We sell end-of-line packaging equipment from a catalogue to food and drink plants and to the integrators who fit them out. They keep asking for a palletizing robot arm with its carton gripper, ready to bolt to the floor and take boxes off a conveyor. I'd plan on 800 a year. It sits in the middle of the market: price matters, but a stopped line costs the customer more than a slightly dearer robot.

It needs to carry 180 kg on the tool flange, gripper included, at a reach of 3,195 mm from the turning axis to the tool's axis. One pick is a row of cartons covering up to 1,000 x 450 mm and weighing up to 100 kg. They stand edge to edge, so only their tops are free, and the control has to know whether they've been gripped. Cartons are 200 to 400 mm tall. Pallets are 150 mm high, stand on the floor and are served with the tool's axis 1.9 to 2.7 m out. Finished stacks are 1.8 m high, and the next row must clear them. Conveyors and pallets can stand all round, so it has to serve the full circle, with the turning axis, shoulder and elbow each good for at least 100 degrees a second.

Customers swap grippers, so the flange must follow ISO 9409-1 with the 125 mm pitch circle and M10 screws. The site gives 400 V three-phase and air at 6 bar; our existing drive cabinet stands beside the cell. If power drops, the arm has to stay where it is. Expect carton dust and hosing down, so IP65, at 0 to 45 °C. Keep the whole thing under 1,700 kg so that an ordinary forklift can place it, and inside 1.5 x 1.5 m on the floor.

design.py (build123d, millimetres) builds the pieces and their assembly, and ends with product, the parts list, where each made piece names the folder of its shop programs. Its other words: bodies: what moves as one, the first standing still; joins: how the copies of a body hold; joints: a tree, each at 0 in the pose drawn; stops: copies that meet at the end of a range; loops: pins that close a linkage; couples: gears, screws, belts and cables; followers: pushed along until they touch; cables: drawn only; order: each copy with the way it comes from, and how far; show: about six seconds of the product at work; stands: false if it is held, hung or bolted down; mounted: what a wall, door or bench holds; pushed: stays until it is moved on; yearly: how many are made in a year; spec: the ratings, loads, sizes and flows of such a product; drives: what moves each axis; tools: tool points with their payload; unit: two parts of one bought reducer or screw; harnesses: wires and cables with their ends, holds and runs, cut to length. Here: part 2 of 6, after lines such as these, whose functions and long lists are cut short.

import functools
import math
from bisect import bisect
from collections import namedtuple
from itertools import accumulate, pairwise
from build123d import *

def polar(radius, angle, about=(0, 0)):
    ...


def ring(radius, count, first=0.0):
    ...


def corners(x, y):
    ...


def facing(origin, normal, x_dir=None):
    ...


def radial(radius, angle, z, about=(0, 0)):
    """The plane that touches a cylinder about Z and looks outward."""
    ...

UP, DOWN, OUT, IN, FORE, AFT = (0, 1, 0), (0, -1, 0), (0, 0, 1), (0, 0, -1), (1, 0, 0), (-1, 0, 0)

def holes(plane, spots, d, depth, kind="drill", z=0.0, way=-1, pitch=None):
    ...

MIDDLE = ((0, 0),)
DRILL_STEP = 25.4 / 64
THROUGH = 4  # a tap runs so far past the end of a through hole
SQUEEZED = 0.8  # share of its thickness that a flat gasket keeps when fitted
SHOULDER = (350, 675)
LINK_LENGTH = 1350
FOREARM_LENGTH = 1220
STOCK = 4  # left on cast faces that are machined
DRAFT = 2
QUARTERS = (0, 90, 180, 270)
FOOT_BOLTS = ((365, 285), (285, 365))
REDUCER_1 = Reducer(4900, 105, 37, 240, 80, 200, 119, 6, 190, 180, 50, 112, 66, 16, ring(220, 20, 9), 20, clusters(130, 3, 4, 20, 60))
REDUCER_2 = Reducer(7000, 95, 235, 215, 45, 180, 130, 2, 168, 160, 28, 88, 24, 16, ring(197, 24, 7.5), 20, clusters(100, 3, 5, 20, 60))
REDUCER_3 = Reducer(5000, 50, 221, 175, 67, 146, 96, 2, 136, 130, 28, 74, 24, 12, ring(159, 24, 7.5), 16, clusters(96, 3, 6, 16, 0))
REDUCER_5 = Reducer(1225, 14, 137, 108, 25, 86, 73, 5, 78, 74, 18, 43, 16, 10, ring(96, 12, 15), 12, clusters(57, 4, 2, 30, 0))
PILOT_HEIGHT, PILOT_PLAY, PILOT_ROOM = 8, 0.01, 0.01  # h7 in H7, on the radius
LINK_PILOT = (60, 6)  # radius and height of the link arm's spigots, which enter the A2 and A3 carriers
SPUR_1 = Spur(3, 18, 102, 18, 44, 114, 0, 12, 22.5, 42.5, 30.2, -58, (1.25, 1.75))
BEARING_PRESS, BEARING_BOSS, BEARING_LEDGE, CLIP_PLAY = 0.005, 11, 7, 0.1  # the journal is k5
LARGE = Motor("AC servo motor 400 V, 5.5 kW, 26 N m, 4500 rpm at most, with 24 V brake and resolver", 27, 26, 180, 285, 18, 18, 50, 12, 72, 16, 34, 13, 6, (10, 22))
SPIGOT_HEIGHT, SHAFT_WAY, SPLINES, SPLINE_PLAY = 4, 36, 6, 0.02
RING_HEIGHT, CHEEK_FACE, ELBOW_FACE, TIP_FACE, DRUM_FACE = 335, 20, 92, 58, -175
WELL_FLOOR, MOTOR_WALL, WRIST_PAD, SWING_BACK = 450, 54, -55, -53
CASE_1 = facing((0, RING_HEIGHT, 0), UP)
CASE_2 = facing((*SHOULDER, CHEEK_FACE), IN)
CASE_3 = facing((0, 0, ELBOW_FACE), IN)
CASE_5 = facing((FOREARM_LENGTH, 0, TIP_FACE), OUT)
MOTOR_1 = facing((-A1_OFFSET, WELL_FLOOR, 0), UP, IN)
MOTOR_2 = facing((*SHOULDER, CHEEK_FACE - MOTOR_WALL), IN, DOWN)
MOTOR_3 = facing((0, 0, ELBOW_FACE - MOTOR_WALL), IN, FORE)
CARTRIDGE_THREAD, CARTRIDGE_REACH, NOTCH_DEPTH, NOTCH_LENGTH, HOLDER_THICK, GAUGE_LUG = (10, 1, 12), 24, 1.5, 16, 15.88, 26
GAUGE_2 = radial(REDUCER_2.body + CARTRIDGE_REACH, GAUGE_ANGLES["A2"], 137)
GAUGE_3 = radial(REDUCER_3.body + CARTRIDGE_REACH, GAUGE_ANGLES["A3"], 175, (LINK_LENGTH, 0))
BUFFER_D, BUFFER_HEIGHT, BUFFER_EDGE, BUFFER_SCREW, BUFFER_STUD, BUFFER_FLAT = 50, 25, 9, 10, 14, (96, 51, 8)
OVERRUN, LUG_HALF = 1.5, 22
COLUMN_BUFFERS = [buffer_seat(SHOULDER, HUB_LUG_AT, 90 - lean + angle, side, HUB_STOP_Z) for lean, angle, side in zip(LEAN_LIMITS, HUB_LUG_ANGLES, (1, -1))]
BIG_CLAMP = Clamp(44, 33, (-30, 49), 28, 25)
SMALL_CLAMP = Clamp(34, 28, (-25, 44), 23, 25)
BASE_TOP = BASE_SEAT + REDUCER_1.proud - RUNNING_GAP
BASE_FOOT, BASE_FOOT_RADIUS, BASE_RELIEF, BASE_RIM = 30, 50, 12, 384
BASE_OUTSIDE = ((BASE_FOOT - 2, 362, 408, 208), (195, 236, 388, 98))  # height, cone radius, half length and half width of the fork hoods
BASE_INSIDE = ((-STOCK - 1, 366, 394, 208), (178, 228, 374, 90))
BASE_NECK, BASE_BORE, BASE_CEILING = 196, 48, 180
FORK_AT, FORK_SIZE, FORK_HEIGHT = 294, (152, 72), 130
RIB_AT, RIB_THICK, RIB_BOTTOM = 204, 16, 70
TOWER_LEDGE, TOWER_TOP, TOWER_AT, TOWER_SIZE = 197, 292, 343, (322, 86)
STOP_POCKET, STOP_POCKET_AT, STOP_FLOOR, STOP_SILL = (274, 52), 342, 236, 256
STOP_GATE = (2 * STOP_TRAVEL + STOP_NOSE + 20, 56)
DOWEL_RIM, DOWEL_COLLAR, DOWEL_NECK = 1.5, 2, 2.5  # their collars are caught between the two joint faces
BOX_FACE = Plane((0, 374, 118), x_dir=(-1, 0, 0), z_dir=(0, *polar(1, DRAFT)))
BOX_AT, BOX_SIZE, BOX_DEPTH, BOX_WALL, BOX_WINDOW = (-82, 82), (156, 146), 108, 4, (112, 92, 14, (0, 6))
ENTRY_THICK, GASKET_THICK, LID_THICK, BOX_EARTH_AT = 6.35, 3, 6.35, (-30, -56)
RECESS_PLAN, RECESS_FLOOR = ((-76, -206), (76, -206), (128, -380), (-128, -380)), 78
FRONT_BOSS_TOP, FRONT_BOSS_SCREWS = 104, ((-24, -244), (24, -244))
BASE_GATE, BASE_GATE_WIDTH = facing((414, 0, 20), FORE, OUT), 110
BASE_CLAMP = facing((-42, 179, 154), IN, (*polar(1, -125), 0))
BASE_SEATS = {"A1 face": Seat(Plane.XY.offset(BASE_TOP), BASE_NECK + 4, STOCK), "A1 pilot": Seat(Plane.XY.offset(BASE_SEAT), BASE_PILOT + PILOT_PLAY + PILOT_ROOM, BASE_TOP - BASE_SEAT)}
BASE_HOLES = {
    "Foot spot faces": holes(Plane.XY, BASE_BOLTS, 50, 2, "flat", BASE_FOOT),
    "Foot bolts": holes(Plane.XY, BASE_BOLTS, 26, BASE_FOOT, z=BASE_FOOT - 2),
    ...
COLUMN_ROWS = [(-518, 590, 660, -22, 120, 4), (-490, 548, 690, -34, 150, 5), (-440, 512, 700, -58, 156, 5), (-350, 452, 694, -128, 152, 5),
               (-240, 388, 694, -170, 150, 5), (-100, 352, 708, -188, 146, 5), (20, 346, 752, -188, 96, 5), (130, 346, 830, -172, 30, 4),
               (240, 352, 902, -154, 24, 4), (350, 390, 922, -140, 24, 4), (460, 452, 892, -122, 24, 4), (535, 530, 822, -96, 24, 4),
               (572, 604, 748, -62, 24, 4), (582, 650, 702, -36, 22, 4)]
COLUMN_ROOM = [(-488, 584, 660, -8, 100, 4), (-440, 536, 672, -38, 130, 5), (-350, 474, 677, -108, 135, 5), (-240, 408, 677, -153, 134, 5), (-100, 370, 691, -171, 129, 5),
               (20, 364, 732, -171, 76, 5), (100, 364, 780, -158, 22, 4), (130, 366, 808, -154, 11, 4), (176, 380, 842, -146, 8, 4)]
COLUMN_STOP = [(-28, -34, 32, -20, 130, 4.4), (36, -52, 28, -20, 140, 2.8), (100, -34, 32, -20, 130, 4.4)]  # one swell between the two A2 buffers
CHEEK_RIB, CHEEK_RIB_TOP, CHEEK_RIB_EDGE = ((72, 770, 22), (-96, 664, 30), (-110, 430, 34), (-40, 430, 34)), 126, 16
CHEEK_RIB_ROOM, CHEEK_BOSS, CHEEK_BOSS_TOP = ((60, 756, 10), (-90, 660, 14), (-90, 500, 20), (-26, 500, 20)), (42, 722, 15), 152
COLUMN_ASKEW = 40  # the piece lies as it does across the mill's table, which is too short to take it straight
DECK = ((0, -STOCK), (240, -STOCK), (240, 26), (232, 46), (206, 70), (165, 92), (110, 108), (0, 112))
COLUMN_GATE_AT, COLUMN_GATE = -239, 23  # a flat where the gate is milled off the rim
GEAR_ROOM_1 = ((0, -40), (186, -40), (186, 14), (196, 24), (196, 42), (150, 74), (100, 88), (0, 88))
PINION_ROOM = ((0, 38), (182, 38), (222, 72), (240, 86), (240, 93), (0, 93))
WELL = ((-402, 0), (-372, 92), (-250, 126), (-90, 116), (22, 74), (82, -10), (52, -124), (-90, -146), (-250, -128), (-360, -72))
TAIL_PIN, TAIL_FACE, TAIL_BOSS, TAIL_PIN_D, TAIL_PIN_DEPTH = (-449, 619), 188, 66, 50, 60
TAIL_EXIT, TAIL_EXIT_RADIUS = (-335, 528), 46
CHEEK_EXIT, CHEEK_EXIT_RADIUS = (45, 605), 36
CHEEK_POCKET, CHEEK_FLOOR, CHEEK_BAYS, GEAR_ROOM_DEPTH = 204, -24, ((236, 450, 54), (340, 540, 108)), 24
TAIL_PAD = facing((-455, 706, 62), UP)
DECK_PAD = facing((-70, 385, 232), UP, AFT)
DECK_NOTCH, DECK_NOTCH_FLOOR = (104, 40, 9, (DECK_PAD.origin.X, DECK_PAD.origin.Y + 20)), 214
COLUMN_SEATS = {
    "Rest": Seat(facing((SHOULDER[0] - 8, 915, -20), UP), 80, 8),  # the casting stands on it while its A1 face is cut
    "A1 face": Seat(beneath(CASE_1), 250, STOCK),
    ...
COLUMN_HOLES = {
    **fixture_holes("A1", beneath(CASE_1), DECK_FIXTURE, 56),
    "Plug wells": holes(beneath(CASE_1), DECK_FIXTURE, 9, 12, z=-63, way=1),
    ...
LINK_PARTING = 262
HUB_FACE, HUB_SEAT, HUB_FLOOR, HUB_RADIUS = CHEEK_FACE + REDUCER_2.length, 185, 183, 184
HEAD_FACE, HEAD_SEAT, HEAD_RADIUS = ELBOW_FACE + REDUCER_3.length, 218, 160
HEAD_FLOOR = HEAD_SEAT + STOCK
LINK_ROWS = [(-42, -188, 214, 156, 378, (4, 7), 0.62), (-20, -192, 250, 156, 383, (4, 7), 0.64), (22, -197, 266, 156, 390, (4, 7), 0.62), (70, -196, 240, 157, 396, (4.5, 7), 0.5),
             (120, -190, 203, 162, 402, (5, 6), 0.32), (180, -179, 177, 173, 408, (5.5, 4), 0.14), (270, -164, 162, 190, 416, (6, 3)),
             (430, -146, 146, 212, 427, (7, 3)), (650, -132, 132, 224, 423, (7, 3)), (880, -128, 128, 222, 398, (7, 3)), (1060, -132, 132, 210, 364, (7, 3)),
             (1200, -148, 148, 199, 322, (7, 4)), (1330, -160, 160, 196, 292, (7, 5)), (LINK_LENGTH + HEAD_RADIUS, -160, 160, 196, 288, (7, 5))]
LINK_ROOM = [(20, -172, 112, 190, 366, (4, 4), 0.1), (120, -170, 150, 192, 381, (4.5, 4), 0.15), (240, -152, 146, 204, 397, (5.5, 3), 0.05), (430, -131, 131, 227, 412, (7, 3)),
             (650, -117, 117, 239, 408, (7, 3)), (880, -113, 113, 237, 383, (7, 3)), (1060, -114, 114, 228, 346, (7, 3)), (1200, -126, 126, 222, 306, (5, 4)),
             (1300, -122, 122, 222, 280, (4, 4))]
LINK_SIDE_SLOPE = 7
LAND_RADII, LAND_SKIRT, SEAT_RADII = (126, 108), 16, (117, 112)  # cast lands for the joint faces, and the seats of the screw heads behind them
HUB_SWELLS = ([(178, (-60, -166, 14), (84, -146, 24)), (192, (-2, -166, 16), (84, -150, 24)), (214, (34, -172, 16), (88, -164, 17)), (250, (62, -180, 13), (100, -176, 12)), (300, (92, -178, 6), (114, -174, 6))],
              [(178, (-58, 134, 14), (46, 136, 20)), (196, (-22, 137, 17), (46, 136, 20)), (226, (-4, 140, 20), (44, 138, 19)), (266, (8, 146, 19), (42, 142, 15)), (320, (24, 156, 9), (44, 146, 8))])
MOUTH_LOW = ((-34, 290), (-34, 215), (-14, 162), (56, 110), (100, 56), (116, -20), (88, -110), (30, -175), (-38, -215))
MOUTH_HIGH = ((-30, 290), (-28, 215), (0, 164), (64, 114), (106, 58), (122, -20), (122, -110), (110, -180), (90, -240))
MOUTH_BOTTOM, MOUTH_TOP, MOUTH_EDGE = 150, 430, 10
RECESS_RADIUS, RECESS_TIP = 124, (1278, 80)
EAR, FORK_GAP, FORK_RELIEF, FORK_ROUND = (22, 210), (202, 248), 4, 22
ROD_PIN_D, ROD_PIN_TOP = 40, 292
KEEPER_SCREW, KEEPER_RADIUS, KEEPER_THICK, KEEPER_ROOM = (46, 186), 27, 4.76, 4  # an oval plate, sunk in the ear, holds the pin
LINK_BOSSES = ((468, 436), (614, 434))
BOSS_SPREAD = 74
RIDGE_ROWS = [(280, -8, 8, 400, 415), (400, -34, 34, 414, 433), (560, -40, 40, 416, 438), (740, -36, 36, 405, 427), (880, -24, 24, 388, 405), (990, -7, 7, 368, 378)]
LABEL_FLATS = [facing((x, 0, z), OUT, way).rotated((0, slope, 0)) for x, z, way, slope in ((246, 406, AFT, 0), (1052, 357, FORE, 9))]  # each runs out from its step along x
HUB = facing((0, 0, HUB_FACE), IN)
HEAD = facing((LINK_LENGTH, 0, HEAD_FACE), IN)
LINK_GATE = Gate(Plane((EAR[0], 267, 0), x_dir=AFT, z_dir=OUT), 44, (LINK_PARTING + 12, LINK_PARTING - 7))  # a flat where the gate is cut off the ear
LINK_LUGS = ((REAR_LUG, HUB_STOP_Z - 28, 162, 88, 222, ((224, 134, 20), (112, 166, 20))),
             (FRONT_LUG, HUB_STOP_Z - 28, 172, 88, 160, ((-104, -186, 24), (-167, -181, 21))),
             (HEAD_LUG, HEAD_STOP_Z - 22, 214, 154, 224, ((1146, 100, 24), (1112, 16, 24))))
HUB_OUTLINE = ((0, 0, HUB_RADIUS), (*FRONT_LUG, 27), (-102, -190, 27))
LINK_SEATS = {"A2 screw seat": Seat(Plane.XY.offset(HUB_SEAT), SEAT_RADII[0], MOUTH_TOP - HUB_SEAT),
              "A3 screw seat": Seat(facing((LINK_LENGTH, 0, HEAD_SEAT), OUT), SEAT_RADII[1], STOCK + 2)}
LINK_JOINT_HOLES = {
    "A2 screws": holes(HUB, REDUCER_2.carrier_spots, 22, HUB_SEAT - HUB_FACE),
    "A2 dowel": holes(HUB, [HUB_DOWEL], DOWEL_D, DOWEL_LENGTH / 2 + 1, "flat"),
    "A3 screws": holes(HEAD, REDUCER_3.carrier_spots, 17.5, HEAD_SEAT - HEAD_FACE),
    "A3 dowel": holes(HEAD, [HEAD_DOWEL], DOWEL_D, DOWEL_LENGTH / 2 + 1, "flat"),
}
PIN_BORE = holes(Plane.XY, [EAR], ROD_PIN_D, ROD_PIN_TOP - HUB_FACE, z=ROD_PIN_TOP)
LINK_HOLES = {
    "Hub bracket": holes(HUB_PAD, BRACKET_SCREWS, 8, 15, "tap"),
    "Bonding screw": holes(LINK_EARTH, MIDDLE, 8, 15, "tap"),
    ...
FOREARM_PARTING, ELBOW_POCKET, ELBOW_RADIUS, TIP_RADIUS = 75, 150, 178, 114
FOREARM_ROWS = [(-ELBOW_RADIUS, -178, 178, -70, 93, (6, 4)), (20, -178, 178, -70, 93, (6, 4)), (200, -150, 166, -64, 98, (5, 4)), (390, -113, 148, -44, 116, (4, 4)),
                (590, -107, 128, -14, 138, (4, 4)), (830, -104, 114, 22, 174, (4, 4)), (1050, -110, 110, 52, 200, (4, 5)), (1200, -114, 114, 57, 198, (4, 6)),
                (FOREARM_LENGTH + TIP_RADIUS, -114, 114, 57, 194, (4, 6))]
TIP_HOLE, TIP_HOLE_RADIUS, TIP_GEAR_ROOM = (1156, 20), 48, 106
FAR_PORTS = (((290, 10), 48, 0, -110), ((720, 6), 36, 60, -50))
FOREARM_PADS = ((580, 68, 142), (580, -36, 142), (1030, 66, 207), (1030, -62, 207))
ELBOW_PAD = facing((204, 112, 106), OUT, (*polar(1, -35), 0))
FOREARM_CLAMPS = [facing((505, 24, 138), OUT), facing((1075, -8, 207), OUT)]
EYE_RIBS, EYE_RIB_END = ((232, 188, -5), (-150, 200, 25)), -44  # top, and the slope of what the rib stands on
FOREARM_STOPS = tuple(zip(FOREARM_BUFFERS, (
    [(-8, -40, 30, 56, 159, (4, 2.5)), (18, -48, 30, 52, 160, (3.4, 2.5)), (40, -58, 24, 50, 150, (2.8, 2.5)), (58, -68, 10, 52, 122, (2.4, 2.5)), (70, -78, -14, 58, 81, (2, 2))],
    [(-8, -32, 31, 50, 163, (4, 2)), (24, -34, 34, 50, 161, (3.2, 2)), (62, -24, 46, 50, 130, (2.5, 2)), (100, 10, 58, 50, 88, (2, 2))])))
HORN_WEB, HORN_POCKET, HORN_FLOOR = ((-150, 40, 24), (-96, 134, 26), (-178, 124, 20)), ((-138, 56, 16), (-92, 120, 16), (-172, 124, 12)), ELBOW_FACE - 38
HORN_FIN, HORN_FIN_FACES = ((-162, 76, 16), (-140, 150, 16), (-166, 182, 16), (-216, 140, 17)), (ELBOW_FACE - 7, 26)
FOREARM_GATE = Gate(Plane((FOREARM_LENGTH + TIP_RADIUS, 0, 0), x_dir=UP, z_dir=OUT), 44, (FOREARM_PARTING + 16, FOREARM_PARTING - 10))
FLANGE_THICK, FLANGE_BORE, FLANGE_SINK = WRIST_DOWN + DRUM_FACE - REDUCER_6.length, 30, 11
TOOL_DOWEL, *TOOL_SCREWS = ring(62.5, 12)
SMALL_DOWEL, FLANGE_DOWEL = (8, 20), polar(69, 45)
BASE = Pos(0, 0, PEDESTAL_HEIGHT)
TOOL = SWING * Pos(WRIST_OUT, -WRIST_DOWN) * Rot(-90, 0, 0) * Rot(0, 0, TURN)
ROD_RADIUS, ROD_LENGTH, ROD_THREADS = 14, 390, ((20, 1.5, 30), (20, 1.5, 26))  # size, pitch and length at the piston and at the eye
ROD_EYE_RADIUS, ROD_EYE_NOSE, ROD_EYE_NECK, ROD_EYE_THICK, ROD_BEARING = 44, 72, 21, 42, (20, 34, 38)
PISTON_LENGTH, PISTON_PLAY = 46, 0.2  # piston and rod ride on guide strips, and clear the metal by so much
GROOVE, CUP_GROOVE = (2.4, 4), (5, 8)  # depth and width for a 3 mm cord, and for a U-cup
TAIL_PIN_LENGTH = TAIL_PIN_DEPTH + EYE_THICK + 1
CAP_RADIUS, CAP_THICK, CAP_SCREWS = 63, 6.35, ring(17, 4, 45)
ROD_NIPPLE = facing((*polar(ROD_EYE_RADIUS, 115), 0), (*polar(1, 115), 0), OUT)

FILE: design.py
ROD_EYE_HOLES = {
    "Rod": holes(facing((-ROD_EYE_NOSE, 0, 0), AFT), MIDDLE, ROD_THREADS[1][0], ROD_THREADS[1][2] + 1, "tap", pitch=ROD_THREADS[1][1]),
    "Grease nipple": holes(ROD_NIPPLE, MIDDLE, 6, ROD_EYE_RADIUS - ROD_BEARING[1] - 1, "tap"),
}
PISTON_HOLES = {  # the rod's hole is blind, so that no oil passes along its thread
    "Rod": holes(Plane.XY, MIDDLE, ROD_THREADS[0][0], ROD_THREADS[0][2] + 2, "tap", PISTON_LENGTH, pitch=ROD_THREADS[0][1]),
    "Pin spanner": holes(Plane.XY, ring(17, 2), 6, 6, way=1),
}
ROD_PIN_HOLES = {"Puller": holes(Plane.XY, MIDDLE, 12, 18, "tap")}
TAIL_PIN_HOLES = {"Cap screws": holes(Plane.XY, CAP_SCREWS, 6, 12, "tap", TAIL_PIN_LENGTH)}

# ---- Junction boxes and resolver board
BOXES = [BASE * BOX_FACE.location * Pos(x, 0) for x in BOX_AT]
GLAND_FACES = [box * Pos(0, 0, ENTRY_THICK) for box in BOXES]
BOX_WALLS = [face * Pos(0, 0, SQUEEZED * GASKET_THICK) for face in GLAND_FACES]
LIDS = [walls * Pos(0, 0, BOX_DEPTH + SQUEEZED * GASKET_THICK) for walls in BOX_WALLS]
BOARD_SIZE, BOARD_THICK, BOARD_SCREWS, BOARD_AT, STANDOFF = (116, 84), 1.6, (*corners(53, 37), (0, 37), (0, -37)), (0, 14), 12
BOARD = LIDS[1] * Pos(*BOARD_AT, LID_THICK - STANDOFF) * Rot(0, 180, 0)
# Size 24B rectangular connector with six modules: one of four 40 A contacts for each motor, and one for the five brakes
MOTOR_INLET_AT, MOTOR_INLET_CUT, MOTOR_INLET_SCREWS = (0, 22), (112, 36), corners(65, 16)
*POWER_MODULES, BRAKE_MODULE = (14.7 * (k - 2.5) for k in range(6))
POWER_PITCH, BRAKE_PITCH, MODULE_BACK, FRAME_EARTH = 7.5, 5, -12, 50
LID_PORTS = ((-32, -46), (32, -46))
DATA_INLET, SIGNAL_INLET, AIR_INLET = 20, 16, 26
# A bare metal plate shuts each box off from the base. Its glands seal and grip the cables, and earth each screen all round: x, y and thread
MOTOR_ENTRIES = ((-38, 33, 25), (-20, 0, 25), (0, 33, 25), (15, 2, 20), (36, 33, 20), (38, -22, 25))
DATA_ENTRIES = (*((42 - 21 * k, 32, 12) for k in range(5)), (20, -26, 12))
GLAND_SIZES, GLAND_THREAD = {25: (29, 28, 14.2), 20: (22, 24, 10), 12: (15, 20, 6.8)}, 6  # across flats, height, and the cable that it closes on
BUS_CABLE = 6.2
MOTOR_GLAND_HOLES, DATA_GLAND_HOLES = ({f"Gland {k}": holes(Plane.XY, [(x, y)], d, ENTRY_THICK + THROUGH, "tap", way=1, pitch=1.5) for k, (x, y, d) in enumerate(entries, 1)}
                                       for entries in (MOTOR_ENTRIES, DATA_ENTRIES))
EARTH_STUD, BOX_STUD = 16, facing((-BOX_SIZE[0] / 2, -24, 64), AFT)
MOTOR_BOX_HOLES = {"Earth stud": holes(BOX_STUD, MIDDLE, 5, BOX_WALL + 1)}

# ---- Gripper, hanging from the flange face. Its 168 cells hold 4 kN at 0.3 bar of vacuum; the jets limit what open cells leak
# Adapter and coupling plate stay on the flange; the gripper goes on and off whole, by a dowel, a diamond pin and four screws from above
ADAPTER_RADIUS, ADAPTER_HEIGHT, ADAPTER_LIP, TOOL_DOWEL_LENGTH = 88, 22, 4, 40
ADAPTER_PORT = radial(ADAPTER_RADIUS, 105, -ADAPTER_HEIGHT / 2)  # the slip ring's lead leaves here
COUPLING_SIZE, COUPLING_THICK, COUPLING_SCREWS, COUPLING_DOWELS, TOOL_HOLE = (272, 296), 9.53, corners(118, 125), ((-105, 30), (105, 30)), 11
DECK_SIZE, DECK_THICK = (560, 470), 12.7
DECK_WINDOW = (180, 276, 30)  # under the coupling plate, to save weight
DECK_TOP = -ADAPTER_HEIGHT - COUPLING_THICK
BEAM, BEAM_LENGTH, BEAMS_AT, BEAM_CORE, BEAM_CAP = 40, 554, (-205, 205), 6.8, 3
STRAP_SIZE, STRAP_THICK, STRAP_AT, EYE_BOLT_AT = (540, 90), 19.05, 325, (252, 22)  # two straps tie the bars together; the gripper is lifted by their eye bolts
EYE_BOLT, EYE_BOLT_RING, EYE_POST = (10, 17), (25, 45), 30  # DIN 580: thread and its length, the ring inside and outside; a post lifts it over the plate
BEAM_CHAMBER = ((10, -17), (17, -17), (17, 17), (10, 17))  # one at each side of the web that the screws clamp
BAR_WIDTH, BAR_HEIGHT, BAR_LENGTH, BAR_PITCH = 130, 54, 1200, 138
BARS_AT = tuple(BAR_PITCH * (k - 1.5) for k in range(4))
BAR_TOP = DECK_TOP - DECK_THICK - BEAM
BAR_CHAMBER = ((2, -50), (51, -50), (51, -43), (54, -40), (61, -40), (61, -14), (54, -14), (51, -11), (51, -4), (8, -4), (8, -22), (2, -28))
BAR_SCREWS = tuple((x, y - BAR_HEIGHT / 2) for x, y in corners(58, 20))
SUCTION_SPOTS = tuple((x, 56 * (k - 10)) for x in (-30, 30) for k in range(21))
END_CAP, END_CAP_POCKET, CAP_GASKET, CAP_HOLE, FOAM_THICK, FOAM_CELL = 30, (92, 26, 21), 1.5, 5.5, 20, (36, 26)
EJECTOR_AT, VACUUM_GAUGE_AT, BLOW_OFF_AT = 26, -14, 38
# Each ejector sucks from the front cap's pocket, and blows through a duct of the extrusion and a silencer in the rear cap
DUCT_AT, DUCT_RADIUS, DUCT_WALL, EXHAUST_AT = (EJECTOR_AT, -BAR_HEIGHT / 2), 11, 3, (-EJECTOR_AT, -BAR_HEIGHT / 2)
EJECTOR_THREAD, EJECTOR_RING_AT, SILENCER_THREAD, DUCT_LEAD = (24, 1.5, 9), -42, (20, 1.5, 10), 1.5
SWITCH_AT, SWITCH_HEIGHT = 260, 54  # a vacuum switch on each bar tells the controller whether it grips
VALVES_AT, IO_BOX_AT, REGULATOR_AT = (240, -20), (-258, -60), (-244, 0)  # on the plate, and on the front strap
VALVE_SCREWS, IO_BOX_SCREWS, REGULATOR_SCREWS = (((0, -y), (0, y)) for y in (79, 112, 34))
VALVES_ALONG, VALVE_SEAT, VALVE_TOP, ELBOW_RISE, ELBOW_REACH, UNIT_FOOT = tuple(26 * (k - 1.5) for k in range(4)), 42, 70, 12, 18, 7
SUCTION_PORTS = [facing((-52, 18 * k, VALVE_SEAT), OUT) for k in range(4)]
BLOW_OFF_PORTS = [facing((12, y, VALVE_TOP + ELBOW_RISE), (*polar(1, -42), 0), OUT).offset(ELBOW_REACH) for y in VALVES_ALONG]
PILOT_PORTS = [facing((45, y, 21), FORE) for y in (-44, 16)]
VALVE_EXHAUST = facing((20, -68, 24), DOWN)
TUBE_BREAKOUT = ((276, -170, 30), (-0.45, -1, -0.35))  # place, and the way the tubes run
TIE_MOUNT, TIE_MOUNT_HEIGHT, TIE_MOUNT_FOOT, TIE_MOUNT_SCREW = facing((184, -27, STRAP_THICK), OUT, (*polar(1, -105), 0)), 14, 3, ((-18, 0),)  # under the tubes
SWITCH_TIES, TIE_HOLE, TIE_SPREAD = {"left tie": ((-168, 160), 40), "right tie": ((150, 167), 20)}, 10, 26
VALVE_INLETS = {"supply": facing((-20, -82, 21), DOWN), "to regulator": facing((-49, -30, 21), AFT), "from regulator": facing((-49, -52, 21), AFT), "bus": facing((-18, 80, 21), UP)}
IO_BOX_SOCKETS = [facing((x, 112, 30), UP) for x in (38, -38)]
SWITCH_SOCKETS = [facing((x, 108, z), UP) for x, z in ((-12, 20), (-12, 43), (12, 43), (12, 20))]
REGULATOR_PORTS = [facing((37, y, 21), FORE) for y in (12, -12)]
EJECTOR_PORT, BLOW_OFF_HEIGHT = facing((24, 0, 19), FORE), 22
BEAM_SPOTS = tuple((x, y) for y in BEAMS_AT for x in BARS_AT)
UNIT_SPOTS = tuple((at[0] + x, at[1] + y) for at, spots in ((VALVES_AT, VALVE_SCREWS), (IO_BOX_AT, IO_BOX_SCREWS)) for x, y in spots)
BARS = [TOOL * Pos(x, 0, BAR_TOP) for x in BARS_AT]
STRAPS = [TOOL * Rot(0, 0, turn) * Pos(0, -STRAP_AT, BAR_TOP) for turn in (0, 180)]
STRAP_SPOTS = tuple((x, 0) for x in BARS_AT)
BAR_ENDS = [facing((0, side * BAR_LENGTH / 2, 0), (0, side, 0), (-side, 0, 0)) for side in (-1, 1)]
CAP_TOP = facing((0, 0, END_CAP / 2), UP)
ADAPTER_HOLES = {
    "Tool screws": holes(Plane.XY, TOOL_SCREWS, TOOL_HOLE, ADAPTER_HEIGHT),
    "Collar": holes(Plane.XY, [TOOL_DOWEL], 14, DOWEL_COLLAR + 0.2, "flat"),
    "Dowel": holes(Plane.XY, [TOOL_DOWEL], 10, ADAPTER_HEIGHT + 1, "ream"),
    "Gland": holes(ADAPTER_PORT, MIDDLE, 12, GLAND_THREAD + 3, "tap", pitch=1.5),
    "Cable way": holes(ADAPTER_PORT, MIDDLE, 10, ADAPTER_RADIUS - FLANGE_BORE),
}
COUPLING_HOLES = {"Tool dowel": holes(Plane.XY, [TOOL_DOWEL], 10, COUPLING_THICK + 1, "ream", COUPLING_THICK),
                  "Collar": holes(Plane.XY, COUPLING_DOWELS[1:], 16.5, 0.6, way=1),
                  "Gripper dowels": holes(Plane.XY, COUPLING_DOWELS, SMALL_DOWEL[0], COUPLING_THICK + 1, "ream", COUPLING_THICK)}
DECK_HOLES = {"Unit screws": holes(Plane.XY, UNIT_SPOTS, 6, DECK_THICK + THROUGH, "tap", DECK_THICK),
              "Coupling screws": holes(Plane.XY, COUPLING_SCREWS, 10, DECK_THICK + THROUGH, "tap", DECK_THICK),
              "Bar screws": holes(Plane.XY, BEAM_SPOTS, 9, DECK_THICK + 1, z=DECK_THICK),
              "Ties": holes(Plane.XY, [polar(side * TIE_SPREAD / 2, angle + 90, spot) for spot, angle in SWITCH_TIES.values() for side in (-1, 1)], TIE_HOLE, DECK_THICK + 1, z=DECK_THICK),
              "Dowels": holes(Plane.XY, COUPLING_DOWELS, SMALL_DOWEL[0], DECK_THICK + 1, "ream", DECK_THICK)}
STRAP_HOLES = {"Bar screws": holes(Plane.XY, STRAP_SPOTS, 9, STRAP_THICK + 1, z=STRAP_THICK),
               "Tie mount": holes(TIE_MOUNT, TIE_MOUNT_SCREW, 6, STRAP_THICK + THROUGH, "tap"),
               "Eye bolt": holes(Plane.XY, [EYE_BOLT_AT], EYE_BOLT[0], STRAP_THICK + THROUGH, "tap", STRAP_THICK),
               "Regulator": holes(facing((*REGULATOR_AT, STRAP_THICK), OUT), REGULATOR_SCREWS, 6, 13, "tap")}
BEAM_HOLES = {"Bar screws": holes(Plane.XY, STRAP_SPOTS, 9, BEAM, z=BEAM / 2)}
DUCT_MOUTH = {"Lead-in for the ejector's O-ring": holes(BAR_ENDS[0], [DUCT_AT], 2 * DUCT_RADIUS, DUCT_LEAD)}
BAR_HOLES = {
    "Beam screws": holes(Plane.XY, [(0, y) for y in (-STRAP_AT, *BEAMS_AT, STRAP_AT)], 8, 20, "tap"),
    "Suction jets": holes(Plane.XY, SUCTION_SPOTS, 1, 4, z=-BAR_HEIGHT, way=1),
    "Vacuum switch": holes(Plane.XY, [(0, SWITCH_AT)], 10, 28, "tap", pitch=1),  # its floor breaks into both chambers
    **{f"Cap screws {k}": holes(end, BAR_SCREWS, 5, 13, "tap") for k, end in enumerate(BAR_ENDS, 1)},
}
END_CAP_HOLES = {"Counterbores": holes(Plane.XY, BAR_SCREWS, 10, 6, "flat", END_CAP), "Screws": holes(Plane.XY, BAR_SCREWS, CAP_HOLE, END_CAP - 6, z=END_CAP - 6)}
REAR_CAP_HOLES = {**END_CAP_HOLES, "Exhaust": holes(Plane.XY, [EXHAUST_AT], SILENCER_THREAD[0], END_CAP - 2, "tap", END_CAP, pitch=SILENCER_THREAD[1])}
FRONT_CAP_HOLES = {
    **END_CAP_HOLES,
    "Ejector": holes(Plane.XY, [DUCT_AT], EJECTOR_THREAD[0], END_CAP - END_CAP_POCKET[2] + THROUGH, "tap", END_CAP, pitch=EJECTOR_THREAD[1]),
    "Gauge and blow-off": holes(CAP_TOP, ((VACUUM_GAUGE_AT, 0), (BLOW_OFF_AT, 0)), 10, 16 + THROUGH, "tap", pitch=1),
}


# ---- Features that the pieces share; each works on the part being built
CUT = Mode.SUBTRACT


def outline(points, radius=0.0):
    with BuildSketch() as sketch:
        area = sum(a[0] * b[1] - a[1] * b[0] for a, b in zip(points, [*points[1:], points[0]]))
        Polygon(*(points if area > 0 else points[::-1]), align=None)
        if radius:
            fillet(sketch.vertices(), radius)
    return sketch.sketch


def oblong(width, height, radius=0.0, at=(0, 0)):
    return outline([(at[0] + x, at[1] + y) for x, y in corners(width / 2, height / 2)], radius)


def hull(*circles):
    """The outline of a belt round circles (x, y, radius), which are listed anticlockwise."""
    ways = [math.degrees(math.atan2(b[1] - a[1], b[0] - a[0]) - math.acos((a[2] - b[2]) / math.dist(a[:2], b[:2]))) for a, b in zip(circles, [*circles[1:], circles[0]])]
    with BuildSketch() as sketch:
        with BuildLine():
            for k, (x, y, radius) in enumerate(circles):
                CenterArc((x, y), radius, ways[k - 1], (ways[k] - ways[k - 1]) % 360)
                after = circles[(k + 1) % len(circles)]
                Line(polar(radius, ways[k], (x, y)), polar(after[2], ways[k], after))
        make_face()
    return sketch.sketch


def slab(sketch, z0, z1, mode=Mode.ADD, on=Plane.XY, draft=0.0):
    """The sketch, extruded from z0 to z1; with draft it narrows toward z1."""
    return extrude(on.offset(z0) * sketch, abs(z1 - z0), dir=on.z_dir * math.copysign(1, z1 - z0), taper=draft, mode=mode)


def turned(profile, mode=Mode.ADD, on=Plane.XY, at=MIDDLE):
    """The profile (radius, z), revolved about the plane's normal at each of the spots."""
    solid = Solid.revolve(Plane.XZ * outline(profile).face(), 360, Axis.Z)
    return add([on.location * Pos(*spot) * solid for spot in at], mode=mode)


def disc(radius, z0, z1, mode=Mode.ADD, on=Plane.XY, at=MIDDLE, draft=0.0):
    return turned([(0, z0), (radius, z0), (radius - abs(z1 - z0) * math.tan(math.radians(draft)), z1), (0, z1)], mode, on, at)


def sleeve(inner, outer, z0, z1, mode=Mode.ADD, on=Plane.XY, at=MIDDLE):
    return turned([(inner, z0), (outer, z0), (outer, z1), (inner, z1)], mode, on, at)


def groove(radius, way, z, size=GROOVE):
    """For a ring that seals at that radius; way -1 cuts into a shaft, 1 into a bore."""
    sleeve(*sorted((radius - way, radius + way * size[0])), z - size[1] / 2, z + size[1] / 2, CUT)


def lug(sketch, parting, *tops, on=Plane.XY):
    """A cast boss, with draft from the parting to each of its tops."""
    for top in tops:
        slab(sketch, parting, top, on=on, draft=DRAFT)


def pilot_hole(row):
    """Diameter and full depth of what is drilled ahead of a tap or reamer."""
    if row.kind == "tap":
        return round(row.d - row.pitch + 0.001, 1), row.depth + 2 * row.pitch
    return (round((row.d - 0.1) // DRILL_STEP * DRILL_STEP, 3) if row.d > 13 else row.d - 0.2, row.depth + 1) if row.kind == "ream" else (row.d, row.depth)


def point_length(d):
    return d / 2 / math.tan(math.radians(59))


def machine(seats, table):
    """Cuts the seats, then the holes."""
    for seat in seats.values():
        disc(seat.radius, 0, seat.height, CUT, seat.plane)
    for row in table.values():
        d, depth = pilot_hole(row)
        step = [(d / 2, row.depth), (d / 2, depth)] if depth > row.depth else []
        profile = [(0, -2), (row.d / 2, -2), (row.d / 2, row.depth), *step, (0, depth + (0 if row.kind == "flat" else point_length(d)))]
        tool = Solid.revolve(Plane.XZ * outline(profile).face(), 360, Axis.Z)
        add([Plane(mouth, z_dir=row.way).location * tool for mouth in row.mouths], mode=CUT, clean=False)


def section(x, y0, y1, z0, z1, fullness, mid, droop, slopes):
    """The outline across X at x: y0 to y1 wide at height mid, z0 to z1 high; both halves lean in from mid, and the upper one sinks by the share droop toward y1."""
    y, half, edges = (y0 + y1) / 2, (y1 - y0) / 2, []
    for high, power, slope, sag in zip((z1 - mid, z0 - mid), fullness, slopes, (droop, 0)):
        lean = min(slope * abs(high), 0.6 * half)
        turns = [k * math.pi / 400 for k in range(401)]
        across = [math.copysign(abs(math.cos(t)) ** (2 / power), math.cos(t)) for t in turns]
        rise = [abs(math.sin(t)) ** (2 / power) * (1 - sag * ((1 + c) / 2) ** 4) if 0 < k < 400 else 0 for k, (t, c) in enumerate(zip(turns, across))]
        fine = [Vector(x, y + (half - lean * r) * c, mid + high * r) for c, r in zip(across, rise)]
        run = [0, *accumulate(math.hypot((b.Y - a.Y) / half, (b.Z - a.Z) / high) for a, b in zip(fine, fine[1:]))]
        spots = [(bisect(run, s := run[-1] * k / 12) - 1, s) for k in range(1, 12)]
        points = [fine[0], *(fine[i] + (fine[i + 1] - fine[i]) * ((s - run[i]) / (run[i + 1] - run[i])) for i, s in spots), fine[-1]]
        ways = [Vector(0, -lean, way * high) * (run[-1] / 12) for way in (1, -1)]
        edges.append(Edge.make_spline(points, ways, parameters=list(range(13)), scale=False))
    return Wire(edges)


def barrel_end(row, depth, crown):
    """Rows that close an end over depth, round about Z; crown is how much it thins at its tip."""
    x, y0, y1, z0, z1, above, below, mid, droop = row
    y, rows = (y0 + y1) / 2, []
    for f in (0.12, 0.2, 0.3, 0.4, 0.5, 0.6, 0.7, 0.8, 0.87, 0.93, 0.97, 0.99, 1):
        thin = 1 - crown * (1 - f) ** 3
        rows.append((x + depth * (1 - math.sqrt(1 - f * f)), y + (y0 - y) * f, y + (y1 - y) * f, mid + (z0 - mid) * thin, mid + (z1 - mid) * thin, above, below, mid, droop))
    return rows


def even(rows, count):
    """Rows at even steps, on curves that pass through the given ones and never overshoot them."""
    steps = [math.hypot(b[0] - a[0], max(abs(v - u) for u, v in zip(a[1:5], b[1:5]))) for a, b in zip(rows, rows[1:])]
    rates = [[(v - u) / h for u, v in zip(a, b)] for a, b, h in zip(rows, rows[1:], steps)]
    slopes = [rates[0], *([2 * p * q / (p + q) if p * q > 0 else 0 for p, q in zip(a, b)] for a, b in zip(rates, rates[1:])), rates[-1]]
    out = []
    for i in range(count):
        s, k = i * sum(steps) / (count - 1), 0
        while k < len(steps) - 1 and s > steps[k]:
            s, k = s - steps[k], k + 1
        t, h = s / steps[k], steps[k]
        out.append([(1 + 2 * t) * (1 - t) ** 2 * a + t * (1 - t) ** 2 * h * p + t * t * (3 - 2 * t) * b + t * t * (t - 1) * h * q for a, b, p, q in zip(rows[k], rows[k + 1], slopes[k], slopes[k + 1])])
    return out


def body(rows, mid, count=14, start=None, end=None, lean=DRAFT):
    """A smooth solid along X through the rows, widest at height mid; start and end are the depth and crown of round ends."""
    rows = [(*r[:5], *(r[5] if isinstance(r[5], tuple) else (r[5], r[5])), (r[3] + r[4]) / 2 if mid is None else mid, sum(r[6:])) for r in rows]
    if start:
        rows = barrel_end(rows[0], *start) + rows[1:]
    if end:
        rows = rows[:-1] + barrel_end(rows[-1], -end[0], end[1])[::-1]
    slopes = [math.tan(math.radians(angle)) for angle in (lean, DRAFT)]
    return Solid.make_loft([section(*r[:5], r[5:7], *r[7:], slopes) for r in even(rows, count)])


def gate_pad(gate, parting):
    lug(oblong(gate.width, 12, at=(0, 6)), parting, *gate.heights, on=gate.plane)


def buffer_flats(seats):
    for seat in seats:
        slab(oblong(BUFFER_FLAT[1] + 20, BUFFER_FLAT[0], at=(10, 0)), 0, BUFFER_FLAT[2], CUT, seat)


def buttress(rows, parting, *seats):
    """The rounded horn behind a stop face, or between two. Its rows run back from the first face; the faces are cast with stock and draft."""
    lean, feet = 150 * math.tan(math.radians(DRAFT)), [Vector(seat.origin.X, seat.origin.Y) for seat in seats]
    with BuildPart() as horn:
        add(facing(feet[0], OUT, feet[1] - feet[0] if seats[1:] else -seats[0].z_dir).location * body(rows, parting, 9))
        for foot, seat in zip(feet, seats):
            side = Plane(foot + (0, 0, parting), x_dir=seat.z_dir, z_dir=seat.z_dir.cross(Vector(OUT)))
            slab(outline([(7, 0), (7 - lean, 150), (70, 150), (70, -150), (7 - lean, -150)]), -90, 90, CUT, side)
    add(horn.part)


def gauge_lug(seat, root, *tips):
    """The cast lug that holds a zeroing cartridge beside the reducer's case."""
    slope = abs(seat.origin.Z - root) * math.tan(math.radians(DRAFT))
    plan = facing((seat.origin.X, seat.origin.Y, 0), OUT, seat.z_dir)
    lug(oblong(CARTRIDGE_REACH - 4 + 2 * slope, GAUGE_LUG + 2 * slope, 5, (1.5 - CARTRIDGE_REACH / 2, 0)), root, *tips, on=plan)


def gauge_cam(seat, root):
    """The same as a low swell on a barrel's rim, which runs out at the height root."""
    plan = facing(seat.origin, OUT, seat.z_dir)
    with BuildPart() as cam:
        loft([plan.offset(z) * hull((nose - 11, 0, 11), (heel, spread, 4), (heel, -spread, 4)).face()
              for z, nose, heel, spread in ((-12, -0.5, -18.5, 24), (14, 0.5, -19.5, 34), (root - seat.origin.Z, -14, -40, 46))], ruled=True)
    add(cam.part)


def bearing_boss(spur, plane, way):
    """Keeps metal round the pinion's bearing out of a core, which leaves stock in its seat and a way for the teeth."""
    floor = spur.bearing_at - BEARING_LEDGE
    disc(spur.race + BEARING_BOSS, floor, 0, CUT, plane, draft=-DRAFT)
    turned([(0, floor - 1), (way, floor - 1), (way, spur.bearing_at + 3), (spur.race - 3, spur.bearing_at + 3), (spur.race - 3, 10), (0, 10)], on=plane)


# ---- Castings. Each has its outside, the rooms that cores leave in it, and its machining
def base_plan(z, cone, half_length, half_width):
    x, y = half_length - 24, half_width - 24
    return Plane.XY.offset(z) * hull((x, -y, 24), (x, y, 24), (0, 30, cone - 30), (-x, y, 24), (-x, -y, 24), (0, -30, cone - 30)).face()


@functools.cache
def base_outside():
    with BuildPart() as hollow:
        loft([base_plan(*level) for level in BASE_INSIDE], ruled=True)
        fillet(hollow.edges().group_by(Axis.Z)[-1], 10)
        for x in (-RIB_AT, RIB_AT):
            slab(oblong(RIB_THICK + 8, 760, at=(x, 0)), BASE_CEILING, RIB_BOTTOM, CUT, draft=DRAFT)
        slab(outline([(x + math.copysign(18, x), y + 24) for x, y in RECESS_PLAN], 24), BASE_CEILING, RECESS_FLOOR - 15, CUT, draft=DRAFT)
        slab(oblong(36, 104, 8, (0, sum(BIG_CLAMP.screws) / 2)), -26, 0, CUT, BASE_CLAMP, DRAFT)
    with BuildPart() as part:
        loft([base_plan(*level) for level in BASE_OUTSIDE], ruled=True)
        fillet(part.edges().group_by(Axis.Z)[-1], 14)
        turned([(0, BASE_RELIEF), (BASE_RIM, BASE_RELIEF), (BASE_RIM - 1, BASE_FOOT - 3), (BASE_RIM - 4, BASE_FOOT - 1), (0, BASE_FOOT - 1)])
        for quarter in QUARTERS:
            foot = Rot(0, 0, quarter) * hull((340, 190, 24), (*FOOT_BOLTS[0], BASE_FOOT_RADIUS), (*FOOT_BOLTS[1], BASE_FOOT_RADIUS), (200, 322, 24))
            lug(foot, BASE_RELIEF, BASE_FOOT, -STOCK)
        lug(oblong(826, 500, 20), BASE_RELIEF, BASE_FOOT - 1)
        lug(oblong(20, BASE_GATE_WIDTH, at=(BASE_GATE.origin.X - 8, 0)), BASE_RELIEF, BASE_FOOT - 3)
        disc(BASE_NECK + 1, BASE_CEILING, BASE_TOP + STOCK, draft=DRAFT)
        slab(oblong(TOWER_SIZE[0] + 7, TOWER_SIZE[1] + 3, 10, (0, TOWER_AT)), TOWER_LEDGE - 2, TOWER_TOP + STOCK, draft=1.2)
        slab(oblong(STOP_POCKET[0] - 2 * STOCK, STOP_POCKET[1] - 2 * STOCK, 8, (0, STOP_POCKET_AT)), TOWER_TOP + STOCK, STOP_FLOOR + STOCK, CUT, draft=DRAFT)
        slab(oblong(346, 200, 12, (0, BOX_FACE.origin.Y - 100 + (BOX_FACE.origin.Z - BASE_RELIEF) * math.tan(math.radians(DRAFT)))), BASE_RELIEF, TOWER_LEDGE, draft=DRAFT)
        slab(outline(RECESS_PLAN, 14), RECESS_FLOOR, TOWER_LEDGE + 2, CUT, draft=-DRAFT)
        slab(oblong(84, 68, 16, (0, -230)), RECESS_FLOOR - 2, FRONT_BOSS_TOP, draft=DRAFT)
        add(hollow.part, mode=CUT)
        disc(BASE_BORE - 1, BASE_CEILING - 4, BASE_TOP + STOCK + 2, CUT, draft=-DRAFT)
    return part.part


@functools.cache
def base_rooms():
    with BuildPart() as part:
        for x in (-FORK_AT, FORK_AT):
            slab(oblong(*FORK_SIZE, 16, (x, FORK_HEIGHT)), -300, 300, on=Plane.XZ)
        for x in BOX_AT:
            slab(Pos(x, 0) * oblong(*BOX_WINDOW), -40, 20, on=BOX_FACE)
        slab(oblong(296, 136, 18, (0, -12)), -140, -26, on=BOX_FACE)
        slab(oblong(STOP_POCKET[0] + 10, 42, 8, (0, STOP_POCKET_AT - 5)), BASE_CEILING - 12, STOP_FLOOR - 16, draft=DRAFT)
    return part.part


def make_base():
    with BuildPart() as part:
        add(base_outside())
        add(base_rooms(), mode=CUT)
        slab(oblong(900, 900), -STOCK - 1, 0, CUT)
        slab(oblong(TOWER_SIZE[0] + 20, TOWER_SIZE[1] + 20, at=(0, TOWER_AT)), TOWER_TOP, TOWER_TOP + STOCK, CUT)
        slab(oblong(BASE_FOOT + 10, BASE_GATE_WIDTH + 20), 0, STOCK, CUT, BASE_GATE)
        for sketch, floor in stop_pockets():
            slab(sketch, floor, TOWER_TOP, CUT)
        machine(BASE_SEATS, BASE_HOLES)
    return part.part


def stop_pockets():
    """The trailing stop's track, and the gate that its nose looks through."""
    return ((oblong(*STOP_POCKET, 9, (0, STOP_POCKET_AT)), STOP_FLOOR), (oblong(*STOP_GATE, 9, (0, STOP_POCKET_AT - STOP_GATE[1] / 2)), STOP_SILL))


def cable_exits():
    """The column's cored holes for the harness: centre, radius, from and to."""
    return ((TAIL_EXIT, TAIL_EXIT_RADIUS + 3, 40, 200), (CHEEK_EXIT, CHEEK_EXIT_RADIUS + 3, -100, -230))


def cheek_pocket(wall=0):
    """The dish that the A2 motor stands in."""
    return hull(*((x, y, radius + wall) for x, y, radius in ((*SHOULDER, CHEEK_POCKET), *CHEEK_BAYS)))


@functools.cache
def column_outside():
    with BuildPart() as rib:
        lug(hull(*CHEEK_RIB), 0, CHEEK_RIB_TOP)
        fillet(rib.edges().group_by(Axis.Z)[-1], CHEEK_RIB_EDGE)
        disc(CHEEK_BOSS[2], CHEEK_RIB_TOP, CHEEK_BOSS_TOP, at=[CHEEK_BOSS[:2]], draft=6)
        fillet(rib.edges().group_by(Axis.Z)[-1], 6)
        slab(hull(*CHEEK_RIB), 0, -60, draft=19)
    with BuildPart() as part:
        add(body(COLUMN_ROWS, 0, 26))
        with BuildSketch(Plane.XY.shift_origin(CASE_1.origin)):
            with BuildLine():
                Polyline(DECK[-1], *DECK[:3])
                Spline(*DECK[2:-1], tangents=((0, 1), (-1, 0.1)))
                Line(*DECK[-2:])
            make_face()
        revolve(axis=Axis.Y)
        disc(TAIL_BOSS + 4, 0, TAIL_FACE + STOCK, at=[TAIL_PIN], draft=1.2)
        lug(oblong(52, 44, 8, (TAIL_PAD.origin.X, TAIL_PAD.origin.Y - 22)), 0, 152, -28)
        lug(oblong(92, 54, 10, (DECK_PAD.origin.X, DECK_PAD.origin.Y - 15)), 0, 256)
        buttress(COLUMN_STOP, 0, *COLUMN_BUFFERS)
        add(rib.part)
        disc(REDUCER_2.rim + 2, 0, CHEEK_FACE + STOCK + 1, at=[SHOULDER], draft=DRAFT)
        disc(REDUCER_2.rim + 2, 0, -12, at=[SHOULDER], draft=20)
        turned([(0, -8), (REDUCER_2.pilot - STOCK + 1, -8), (REDUCER_2.pilot - STOCK - 1, GEAR_ROOM_DEPTH - 5), (REDUCER_2.pilot - 10, GEAR_ROOM_DEPTH), (0, GEAR_ROOM_DEPTH)], CUT, CASE_2)
        slab(cheek_pocket(), CHEEK_FLOOR, -200, CUT, draft=-DRAFT)
        disc(142, CHEEK_FLOOR + 2, MOTOR_2.origin.Z - STOCK, at=[SHOULDER], draft=40)
        disc(SHAFT_WAY, -32, STOCK, CUT, MOTOR_2, draft=-3)
        disc(TAIL_PIN_D / 2 - 2, TAIL_FACE + STOCK, TAIL_FACE - TAIL_PIN_DEPTH + STOCK, CUT, at=[TAIL_PIN], draft=DRAFT)
    return part.part


@functools.cache
def column_rooms():
    with BuildPart() as pinion_room:
        turned(PINION_ROOM, on=CASE_1)
        slab(oblong(260, 244, at=(-130, 14)), 0, 100, Mode.INTERSECT, CASE_1)
        disc(18, -20, -38, CUT, MOTOR_1, corners(LARGE.spread, LARGE.spread), 10)  # keeps the motor's screws out of the oil
    with BuildPart() as part:
        add(body(COLUMN_ROOM, 0, 22))
        lug(hull(*CHEEK_RIB_ROOM), 0, CHEEK_RIB_TOP - 20)
        with BuildSketch(Plane.XZ.offset(-600)) as well:
            with BuildLine():
                Spline(*WELL, periodic=True)
            make_face()
        extrude(well.sketch, 230, dir=UP)
        slab(oblong(600, 500, at=(-230, 0)), -150, STOCK, CUT, facing((0, WELL_FLOOR, 0), UP))
        turned([*DECK[:5], (150, 100), (110, WELL_FLOOR - RING_HEIGHT + STOCK), (0, WELL_FLOOR - RING_HEIGHT + STOCK)], CUT, CASE_1)
        slab(cheek_pocket(19), CHEEK_FACE, -200, CUT, draft=-DRAFT)
        disc(TAIL_BOSS - 4, TAIL_FACE, TAIL_FACE - TAIL_PIN_DEPTH - 34, CUT, at=[TAIL_PIN], draft=14)
        add(pinion_room.part)
        turned(GEAR_ROOM_1, on=CASE_1)
        disc(REDUCER_1.bore + 4, 80, 130, on=CASE_1)
        disc(REDUCER_1.bore + 22, 128, 480, on=CASE_1)
        bearing_boss(SPUR_1, MOTOR_1, SHAFT_WAY)
        disc(SHAFT_WAY, -101, SPUR_1.bearing_at - BEARING_LEDGE, on=MOTOR_1)
        for centre, radius, z0, z1 in cable_exits():
            disc(radius, z0, z1, at=[centre], draft=1.5)
    return part.part


def make_column():
    with BuildPart() as part:
        add(column_outside())
        add(column_rooms(), mode=CUT)
        buffer_flats(COLUMN_BUFFERS)
        slab(oblong(*DECK_NOTCH), DECK_NOTCH_FLOOR, 260, CUT)
        slab(oblong(10, 2 * COLUMN_GATE, at=(COLUMN_GATE_AT - 5, RING_HEIGHT)), -30, 30, CUT)
        machine(COLUMN_SEATS, COLUMN_HOLES)
        add(part.part.rotate(Axis.Z, COLUMN_ASKEW), mode=Mode.REPLACE, clean=False)
    return part.part


def mouth_outline(arch, z):
    with BuildSketch(Plane.XY.offset(z)) as sketch:
        with BuildLine():
            Spline(*arch)
            Polyline(arch[-1], (-270, arch[-1][1]), (-270, arch[0][1]), arch[0])
        make_face()
    return sketch.sketch.face()


def mouth_round(casting):
    """Rounds the edge where the mouth meets the skin; the round runs out toward the hub."""
    wall, skins = casting.faces().sort_by(Axis.X)[0], casting.faces().sort_by(SortBy.AREA)[-2:].sort_by(Axis.Z)
    spots = [spot for k in range(60) if (spot := wall.outer_wire() @ (k / 60)).Z > HUB_FLOOR - 20]
    sections = []
    for k, spot in enumerate(sorted(spots, key=lambda spot: math.atan2(spot.Y, spot.Z - LINK_PARTING)), 1):
        a, b = wall.normal_at(spot), skins[spot.Z > LINK_PARTING].normal_at(spot)
        out = (a + b).normalized()
        centre = spot - out * (MOUTH_EDGE / out.dot(a) + 1 if 1 < k < len(spots) else MOUTH_EDGE - 2)
        arc = Edge.make_three_point_arc(centre + a * (MOUTH_EDGE + 3), centre + out * MOUTH_EDGE, centre + b * (MOUTH_EDGE + 3))
        sections.append(Wire([arc, *(Edge.make_line(*ends) for ends in pairwise((arc @ 1, arc @ 1 + b * 6, spot + out * 20, arc @ 0 + a * 6, arc @ 0)))]))
    add(Solid.make_loft(sections), mode=CUT)


def stop_boss(spot, tip, top, start, root, ends):
    way = math.degrees(math.atan2(ends[0][1] - ends[1][1], ends[0][0] - ends[1][0]))
    neck = [(*polar(side * 3, way, spot), LUG_HALF - 5) for side in (1, -1)]
    with BuildPart() as boss:
        disc(LUG_HALF - 1, tip, top, at=[spot], draft=-DRAFT)
        fillet(boss.edges().filter_by(GeomType.CIRCLE), 9)
        loft([Plane.XY.offset(start) * hull(*neck).face(), Plane.XY.offset(root) * hull(*ends).face()])
    add(boss.part)

@functools.cache
def hub_swells():
    """The swells at the foot of the mouth's walls, and the raised floor round the screws."""
    with BuildPart() as part:
        for rows in HUB_SWELLS:
            loft([Plane.XY.offset(z) * hull(toe, heel).face() for z, toe, heel in rows])
        turned([(0, HUB_FLOOR - 4), (SEAT_RADII[0] + 28, HUB_FLOOR - 4), (SEAT_RADII[0] + 3, HUB_SEAT + STOCK), (0, HUB_SEAT + STOCK)])
    return part.part


@functools.cache
def link_outside():
    with BuildPart() as hub:
        lug(hull(*HUB_OUTLINE), HUB_FLOOR, HUB_FACE + 4)
        fillet(hub.edges().group_by(Axis.Z)[-1], 6)
    with BuildPart() as part:
        add(body(LINK_ROWS, LINK_PARTING, 56, end=(HEAD_RADIUS, 0.4), lean=LINK_SIDE_SLOPE))
        loft([mouth_outline(MOUTH_LOW, MOUTH_BOTTOM), mouth_outline(MOUTH_HIGH, MOUTH_TOP)], ruled=True, mode=CUT)
        mouth_round(part.part)
        add(body([(*row, 2.2) for row in RIDGE_ROWS], None, 10))
        add(hub.part)
        add(hub_swells())
        disc(HEAD_RADIUS - 12, HEAD_FLOOR + 4, HEAD_FACE + 4, at=[(LINK_LENGTH, 0)], draft=DRAFT)
        gate_pad(LINK_GATE, LINK_PARTING)
        for x, top in LINK_BOSSES:
            turned([(0, 380), (20, 380), (17, top - 4), (13, top), (0, top)], at=((x, -BOSS_SPREAD), (x, BOSS_SPREAD)))
        for flat in LABEL_FLATS:
            slab(hull((8, 62, 8), (8, -62, 8), (42, -26, 38), (42, 26, 38)), 0, 22, CUT, flat, -14)
        for boss in LINK_LUGS:
            stop_boss(*boss)
        gauge_lug(GAUGE_2, LINK_PARTING - 12, GAUGE_2.origin.Z - 12)
        gauge_cam(GAUGE_3, LINK_PARTING - 12)
        spigot, nose = LINK_PILOT[0] + STOCK, LINK_PILOT[1] + STOCK
        for face, radius in zip((HUB, HEAD), LAND_RADII):
            turned([(0, -6), (radius + LAND_SKIRT, -6), (radius, STOCK), (spigot + 1, STOCK), (spigot, nose), (0, nose)], on=face)
    return part.part


def keeper_outline(room=0):
    return hull((*EAR, KEEPER_RADIUS + room), (*KEEPER_SCREW, KEEPER_RADIUS + room))


@functools.cache
def link_rooms():
    with BuildPart() as fork:
        slab(hull((*EAR, ROD_EYE_RADIUS + 16), (104, 250, 40), (0, 300, 40), (-80, 176, 44)), FORK_GAP[0] - FORK_RELIEF, FORK_GAP[1] + FORK_RELIEF)
        fillet(fork.edges().filter_by(Plane.XY), FORK_ROUND)
        for z, way in zip(FORK_GAP, (-1, 1)):
            disc(32, z, z + 2 * FORK_RELIEF * way, CUT, at=[EAR], draft=-30)
    with BuildPart() as part:
        add(body(LINK_ROOM, LINK_PARTING, 20, lean=LINK_SIDE_SLOPE))
        add(hub_swells(), mode=CUT)
        disc(SEAT_RADII[0] + 1, HUB_SEAT + STOCK, LINK_PARTING + 10, draft=-1)
        add(fork.part)
        slab(keeper_outline(KEEPER_ROOM), ROD_PIN_TOP, MOUTH_TOP, draft=-DRAFT)
        slab(hull((LINK_LENGTH, 0, RECESS_RADIUS - 4), (RECESS_TIP[0], 0, RECESS_TIP[1] - 6)), HEAD_FLOOR, 345, draft=-3)
    return part.part


def make_link_arm():
    with BuildPart() as part:
        add(link_outside())
        add(link_rooms(), mode=CUT)
        spigot, nose = LINK_PILOT[0] - PILOT_PLAY, LINK_PILOT[1]
        for face, radius in zip((HUB, HEAD), LAND_RADII):
            disc(radius + LAND_SKIRT, nose, nose + STOCK, CUT, face)
            sleeve(spigot, radius + LAND_SKIRT, 0, nose, CUT, face)
        machine(LINK_SEATS, {**LINK_JOINT_HOLES, "Pin": PIN_BORE, **LINK_HOLES})
    return part.part


def cast_pad(on, width, length, radius, depth, at=(0, 0)):
    with BuildPart() as pad:
        slab(oblong(width, length, at=at), -depth, 0, draft=6)
        fillet(pad.edges().group_by(Axis.Z)[1], radius)
    add(on.location * pad.part)


def eye_rib(x, y, slope):
    """A rounded rib across the forearm's back, tapped for a lifting eye."""
    foot = polar(50, slope - 90, (x, y))
    with BuildPart() as rib:
        lug(hull((x + 7, y - 13, 14), (x - 7, y - 13, 14), (*polar(-16, slope, foot), 18), (*polar(16, slope, foot), 18)), FOREARM_PARTING, FOREARM_PARTING + 12, EYE_RIB_END)
        fillet(rib.edges().group_by(Axis.Z)[0] + rib.edges().group_by(Axis.Z)[-1], 9)
    add(rib.part)


@functools.cache
def forearm_outside():
    with BuildPart() as fin:
        lug(hull(*HORN_FIN), FOREARM_PARTING, *HORN_FIN_FACES)
        fillet(fin.edges().group_by(Axis.Z)[0] + fin.edges().group_by(Axis.Z)[-1], 7)
    with BuildPart() as part:
        add(body(FOREARM_ROWS, FOREARM_PARTING, 42, (ELBOW_RADIUS, 0.4), (TIP_RADIUS, 0.7)))
        disc(REDUCER_3.rim - 1, FOREARM_PARTING, ELBOW_FACE + STOCK, draft=DRAFT)
        disc(REDUCER_5.rim + 2, FOREARM_PARTING, TIP_FACE - STOCK, at=[(FOREARM_LENGTH, 0)], draft=DRAFT)
        lug(hull(*HORN_WEB), FOREARM_PARTING, ELBOW_FACE - 9, -14)
        add(fin.part)
        gate_pad(FOREARM_GATE, FOREARM_PARTING)
        disc(FAR_PORTS[0][1] + 20, -44, -67, at=[FAR_PORTS[0][0]], draft=10)
        for seat, rows in FOREARM_STOPS:
            buttress(rows, FOREARM_PARTING, seat)
        for rib in EYE_RIBS:
            eye_rib(*rib)
        for x, y, top in FOREARM_PADS:
            cast_pad(Plane.XY.offset(top), 48, 48, 8, 40, (x, y))
        for pad in FOREARM_CLAMPS:
            cast_pad(pad, 36, 88, 7, 30, (0, sum(SMALL_CLAMP.screws) / 2))
        cast_pad(ELBOW_PAD, 76, 46, 8, 22, (0, 4))
        turned([(0, -8), (REDUCER_3.pilot - 1.5, -8), (REDUCER_3.pilot - 2.5, GEAR_ROOM_DEPTH - 2), (REDUCER_3.pilot - 5, GEAR_ROOM_DEPTH), (0, GEAR_ROOM_DEPTH)], CUT, CASE_3)
        turned([(0, -32), (SHAFT_WAY, -32), (SHAFT_WAY + 2, STOCK), (125, STOCK), (132, -13), (ELBOW_POCKET, -13), (ELBOW_POCKET + 5, 130), (0, 130)], CUT, MOTOR_3)
        slab(hull(*HORN_POCKET), HORN_FLOOR, -80, CUT, draft=-DRAFT)
        turned([(0, -8), (REDUCER_5.pilot - STOCK + 1, -8), (REDUCER_5.pilot - STOCK - 1, GEAR_ROOM_DEPTH), (0, GEAR_ROOM_DEPTH)], CUT, CASE_5)
    return part.part


def forearm_ports():
    """The holes that carry the forearm's core: centre, radius, from and to."""
    return ((TIP_HOLE, TIP_HOLE_RADIUS + 2, 130, 250), *FAR_PORTS)
